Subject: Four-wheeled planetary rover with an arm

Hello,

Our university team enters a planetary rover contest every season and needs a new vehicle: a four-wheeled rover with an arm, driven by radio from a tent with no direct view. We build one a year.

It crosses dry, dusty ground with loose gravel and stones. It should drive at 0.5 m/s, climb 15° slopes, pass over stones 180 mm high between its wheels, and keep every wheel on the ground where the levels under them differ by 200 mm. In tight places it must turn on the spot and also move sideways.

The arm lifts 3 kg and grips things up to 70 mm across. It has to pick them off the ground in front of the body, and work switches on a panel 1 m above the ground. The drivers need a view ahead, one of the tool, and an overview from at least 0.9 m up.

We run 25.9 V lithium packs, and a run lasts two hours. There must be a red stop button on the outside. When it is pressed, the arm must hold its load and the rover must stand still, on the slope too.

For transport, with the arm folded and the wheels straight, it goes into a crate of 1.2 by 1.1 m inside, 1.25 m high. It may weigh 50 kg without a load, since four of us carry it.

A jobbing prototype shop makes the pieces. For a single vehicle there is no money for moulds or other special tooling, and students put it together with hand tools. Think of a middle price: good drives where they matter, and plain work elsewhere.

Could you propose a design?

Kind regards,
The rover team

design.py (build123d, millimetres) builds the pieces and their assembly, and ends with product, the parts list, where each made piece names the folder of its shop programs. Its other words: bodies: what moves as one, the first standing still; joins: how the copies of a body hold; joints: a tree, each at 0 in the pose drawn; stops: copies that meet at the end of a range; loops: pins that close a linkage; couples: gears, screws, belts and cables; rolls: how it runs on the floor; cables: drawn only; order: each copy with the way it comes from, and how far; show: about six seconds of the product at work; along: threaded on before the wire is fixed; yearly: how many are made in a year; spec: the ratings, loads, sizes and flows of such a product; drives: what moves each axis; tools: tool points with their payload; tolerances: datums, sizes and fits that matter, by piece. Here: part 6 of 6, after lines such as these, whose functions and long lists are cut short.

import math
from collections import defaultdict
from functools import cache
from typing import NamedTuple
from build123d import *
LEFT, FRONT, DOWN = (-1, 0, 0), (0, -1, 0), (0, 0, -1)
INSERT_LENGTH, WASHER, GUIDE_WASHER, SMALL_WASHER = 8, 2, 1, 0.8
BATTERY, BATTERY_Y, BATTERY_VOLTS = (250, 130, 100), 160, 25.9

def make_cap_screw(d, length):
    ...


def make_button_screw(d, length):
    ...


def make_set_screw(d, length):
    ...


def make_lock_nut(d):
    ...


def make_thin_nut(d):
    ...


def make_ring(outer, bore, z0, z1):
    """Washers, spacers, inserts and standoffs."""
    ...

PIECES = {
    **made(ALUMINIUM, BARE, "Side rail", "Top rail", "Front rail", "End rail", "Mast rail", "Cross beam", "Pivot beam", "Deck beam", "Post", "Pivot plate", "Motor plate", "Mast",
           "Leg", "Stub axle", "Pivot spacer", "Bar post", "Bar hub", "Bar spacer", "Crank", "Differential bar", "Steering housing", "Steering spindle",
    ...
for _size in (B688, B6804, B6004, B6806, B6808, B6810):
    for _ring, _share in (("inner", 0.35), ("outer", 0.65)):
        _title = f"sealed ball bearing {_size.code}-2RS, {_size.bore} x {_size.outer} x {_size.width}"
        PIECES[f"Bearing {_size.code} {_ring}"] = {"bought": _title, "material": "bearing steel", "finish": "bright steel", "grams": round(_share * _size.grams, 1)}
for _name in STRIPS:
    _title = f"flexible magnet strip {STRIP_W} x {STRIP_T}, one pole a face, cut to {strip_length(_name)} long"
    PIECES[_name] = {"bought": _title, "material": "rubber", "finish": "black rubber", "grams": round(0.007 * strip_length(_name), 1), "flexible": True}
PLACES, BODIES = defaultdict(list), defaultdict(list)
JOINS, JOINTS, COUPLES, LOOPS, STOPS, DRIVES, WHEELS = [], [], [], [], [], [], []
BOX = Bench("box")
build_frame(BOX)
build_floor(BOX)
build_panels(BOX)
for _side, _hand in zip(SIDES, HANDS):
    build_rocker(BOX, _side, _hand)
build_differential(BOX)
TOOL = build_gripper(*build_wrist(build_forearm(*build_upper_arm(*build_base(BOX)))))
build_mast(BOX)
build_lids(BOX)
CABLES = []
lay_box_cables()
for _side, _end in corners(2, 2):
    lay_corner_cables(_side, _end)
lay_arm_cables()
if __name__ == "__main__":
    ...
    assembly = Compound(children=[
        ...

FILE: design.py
        *[at * make_thin_nut(6) for at in PLACES["Thin nut M6"]],  # Thin nut M6
        *[at * make_cap_screw(6, 30) for at in PLACES["Cap screw M6x30"]],  # Cap screw M6x30
        *[at * make_lock_nut(6) for at in PLACES["Lock nut M6"]],  # Lock nut M6
        *[at * make_cap_screw(4, 20) for at in PLACES["Cap screw M4x20"]],  # Cap screw M4x20
        *[at * make_lock_nut(4) for at in PLACES["Lock nut M4"]],  # Lock nut M4
        *[at * make_cap_screw(3, 10) for at in PLACES["Cap screw M3x10"]],  # Cap screw M3x10
        *[at * make_cap_screw(5, 50) for at in PLACES["Cap screw M5x50"]],  # Cap screw M5x50
        *[at * make_ring(5, 4, -INSERT_LENGTH, 0) for at in PLACES["Insert M4x8"]],  # Insert M4x8
        *[at * make_cap_screw(4, 25) for at in PLACES["Cap screw M4x25"]],  # Cap screw M4x25
        *[at * make_button_screw(5, 25) for at in PLACES["Button screw M5x25"]],  # Button screw M5x25
        *[at * make_cap_screw(4, 40) for at in PLACES["Cap screw M4x40"]],  # Cap screw M4x40
        *[at * make_cap_screw(6, 16) for at in PLACES["Cap screw M6x16"]],  # Cap screw M6x16
        *[at * make_set_screw(3, 5) for at in PLACES["Set screw M3x5"]],  # Set screw M3x5
        *[at * make_button_screw(3, 8) for at in PLACES["Button screw M3x8"]],  # Button screw M3x8
        *[at * make_cap_screw(3, 12) for at in PLACES["Cap screw M3x12"]],  # Cap screw M3x12
        *[at * make_set_screw(3, 4) for at in PLACES["Set screw M3x4"]],  # Set screw M3x4
        *[at * make_ring(9, 4.3, 0, SMALL_WASHER) for at in PLACES["Washer M4"]],  # Washer M4
        *[at * make_ring(10, 5.3, 0, GUIDE_WASHER) for at in PLACES["Washer M5"]],  # Washer M5
        *[at * make_cap_screw(5, 30) for at in PLACES["Cap screw M5x30"]],  # Cap screw M5x30
        *[at * make_cap_screw(3, 20) for at in PLACES["Cap screw M3x20"]],  # Cap screw M3x20
        *[at * make_cap_screw(5, 12) for at in PLACES["Cap screw M5x12"]],  # Cap screw M5x12
        *[at * make_button_screw(4, 14) for at in PLACES["Button screw M4x14"]],  # Button screw M4x14
        *[at * make_button_screw(3, 10) for at in PLACES["Button screw M3x10"]],  # Button screw M3x10
        *[at * make_set_screw(3, 6) for at in PLACES["Set screw M3x6"]],  # Set screw M3x6
        *[at * make_button_screw(4, 16) for at in PLACES["Button screw M4x16"]],  # Button screw M4x16
        *[at * make_cap_screw(2.5, 8) for at in PLACES["Cap screw M2.5x8"]],  # Cap screw M2.5x8
        *[at * make_cap_screw(2, 6) for at in PLACES["Cap screw M2x6"]],  # Cap screw M2x6
        *[at * make_cap_screw(4, 30) for at in PLACES["Cap screw M4x30"]],  # Cap screw M4x30
        *[at * make_cap_screw(5, 35) for at in PLACES["Cap screw M5x35"]],  # Cap screw M5x35
        *[at * make_button_screw(3, 14) for at in PLACES["Button screw M3x14"]],  # Button screw M3x14
        *[at * make_set_screw(4, 5) for at in PLACES["Set screw M4x5"]],  # Set screw M4x5
        *[at * make_set_screw(5, 6) for at in PLACES["Set screw M5x6"]],  # Set screw M5x6
    ])

product = {
    "name": "Four-wheeled planetary rover with arm",
    "yearly": 1,
    "pieces": PIECES,
    "bodies": dict(BODIES),
    "joins": JOINS,
    "joints": JOINTS,
    "stops": STOPS,
    "loops": LOOPS,
    "couples": COUPLES,
    "drives": DRIVES,
    "tools": [TOOL],
    "tolerances": {"together": [["Turret plate", "Shoulder cheek"], ["Large trunnion", "Shoulder cheek"], ["Small trunnion", "Elbow fork"], ["Small trunnion", "Wrist fork"]]},
    "rolls": {"along": list(FRONT), "wheels": WHEELS},
    # Battery rail, 25.9 V (29.4 V full): pack, 50 A main fuse, isolator, power board. It bears all drives at their limits together, 43 A.
    # Logic rail, 25.9 V, 5 A fuse, ahead of the contactor: the converter, and the controllers and encoders of all boards and drivers, which so keep
    #   their counts through a stop. Through the stop button it feeds the contactor's coil and the coils of the wheels' four shorting relays.
    # Drive rail, 25.9 V, behind the contactor: the stop button cuts every drive, lets the brakes of four wheels and five arm axes fall in and shorts the wheel motors.
    #   Boards and drivers watch this rail, and after a stop stay off until the computer arms them again. What braking motors give back goes to the
    #   pack, by a diode if the contactor is open; a 5KP30A takes the rest. The rail also lights the mast's LED strips (2 A fuse).
    #   Left and right drive boards, 20 A fuse and XT60 each: two wheel motors (2.8 A, limited to 6.5 A) on heat-sunk DRV8432 bridges by red and black pairs,
    #   each with a 5 milliohm shunt and an INA240. From that current the controller works out the winding's heat and the wheel's speed, which it holds
    #   on a slope; it allows 6.5 A (14 N m, under the gearhead's 15) for 2 s, then falls back to 2.8 A, and cuts off and reports a wheel that stays stalled.
    #   Each red and black lead has a thin wire beside the motor's. Through these two a switch on the board feeds the wheel's brake
    #   (0.17 A to lift it, then half of that to hold it).
    #   Also two steering motors (1.2 A, limited to 1.8 A) on DRV8871 bridges; one cable carries each steering motor's, encoder's and home switch's wires.
    #   Arm board, 5 A fuse: DRV8871 bridges for tool roll (limited to 0.53 A), grip (0.7 A) and forearm roll (1.14 A), so that a stall breaks no gear,
    #   and a switch for the forearm roll's brake (0.13 A). Cables through the slewing bearing reach these motors, their encoders, that brake
    #   and the tool roll's home switch.
    #   Stepper drivers, 10 A fuse, by three-core cables (drive rail, logic rail, ground). They are set to 1.4 A at the base, 1.5 A at the shoulder,
    #   0.9 A at the elbow and 1.4 A at the wrist, so that a stall gives no more than the joint's peak torque. Each reads its own magnetic encoder
    #   and its joint's home switch (the wrist's also the forearm roll's), and has a short lead to its motor and one to its brake (0.17 A to lift it,
    #   then half of that, 1 W, to hold it).
    # 12 V rail, 5 A, from the converter: computer and radio. The computer's USB ports (5 V, 0.2 A each) feed the three cameras.
    #   One CAN port starts a chain through the left and right drive boards, which ends in 120 ohms on the arm board. The other port's plug takes two
    #   leads, and so lies in the middle of the steppers' chain: wrist (120 ohms), elbow, computer, base, shoulder (120 ohms).
    # On each drive board: 12 V, 0.6 A for the large bridges' gates. On these and the arm board: 3.3 V, 0.6 A from the logic rail for
    #   microcontroller, CAN transceiver, encoders and home switches.
    "cables": CABLES,
    "order": BOX.steps,
    "show": [
        {"move": {"roll": 400, "elbow": -40, "wrist": 39}, "seconds": 1.5},
        {"move": {"front left steering": -45, "front right steering": 45, "rear left steering": 45, "rear right steering": -45,
                  "base": -95, "shoulder": 10, "elbow": -130, "jaws": 7}, "seconds": 2},
        {"move": {"shoulder": -50, "elbow": -190.5, "wrist": 18.5, "tool roll": 75}, "seconds": 1.3},
        {"move": {"jaws": 2}, "seconds": 0.5},
        {"move": {"shoulder": 25, "elbow": -60, "wrist": 20, "forearm roll": 60, "tool roll": 0, "base": -30}, "seconds": 1.5},
    ],
    "spec": {
        "grams": 46000,
        "volts": BATTERY_VOLTS,
        "run_hours": 2,
    },
}
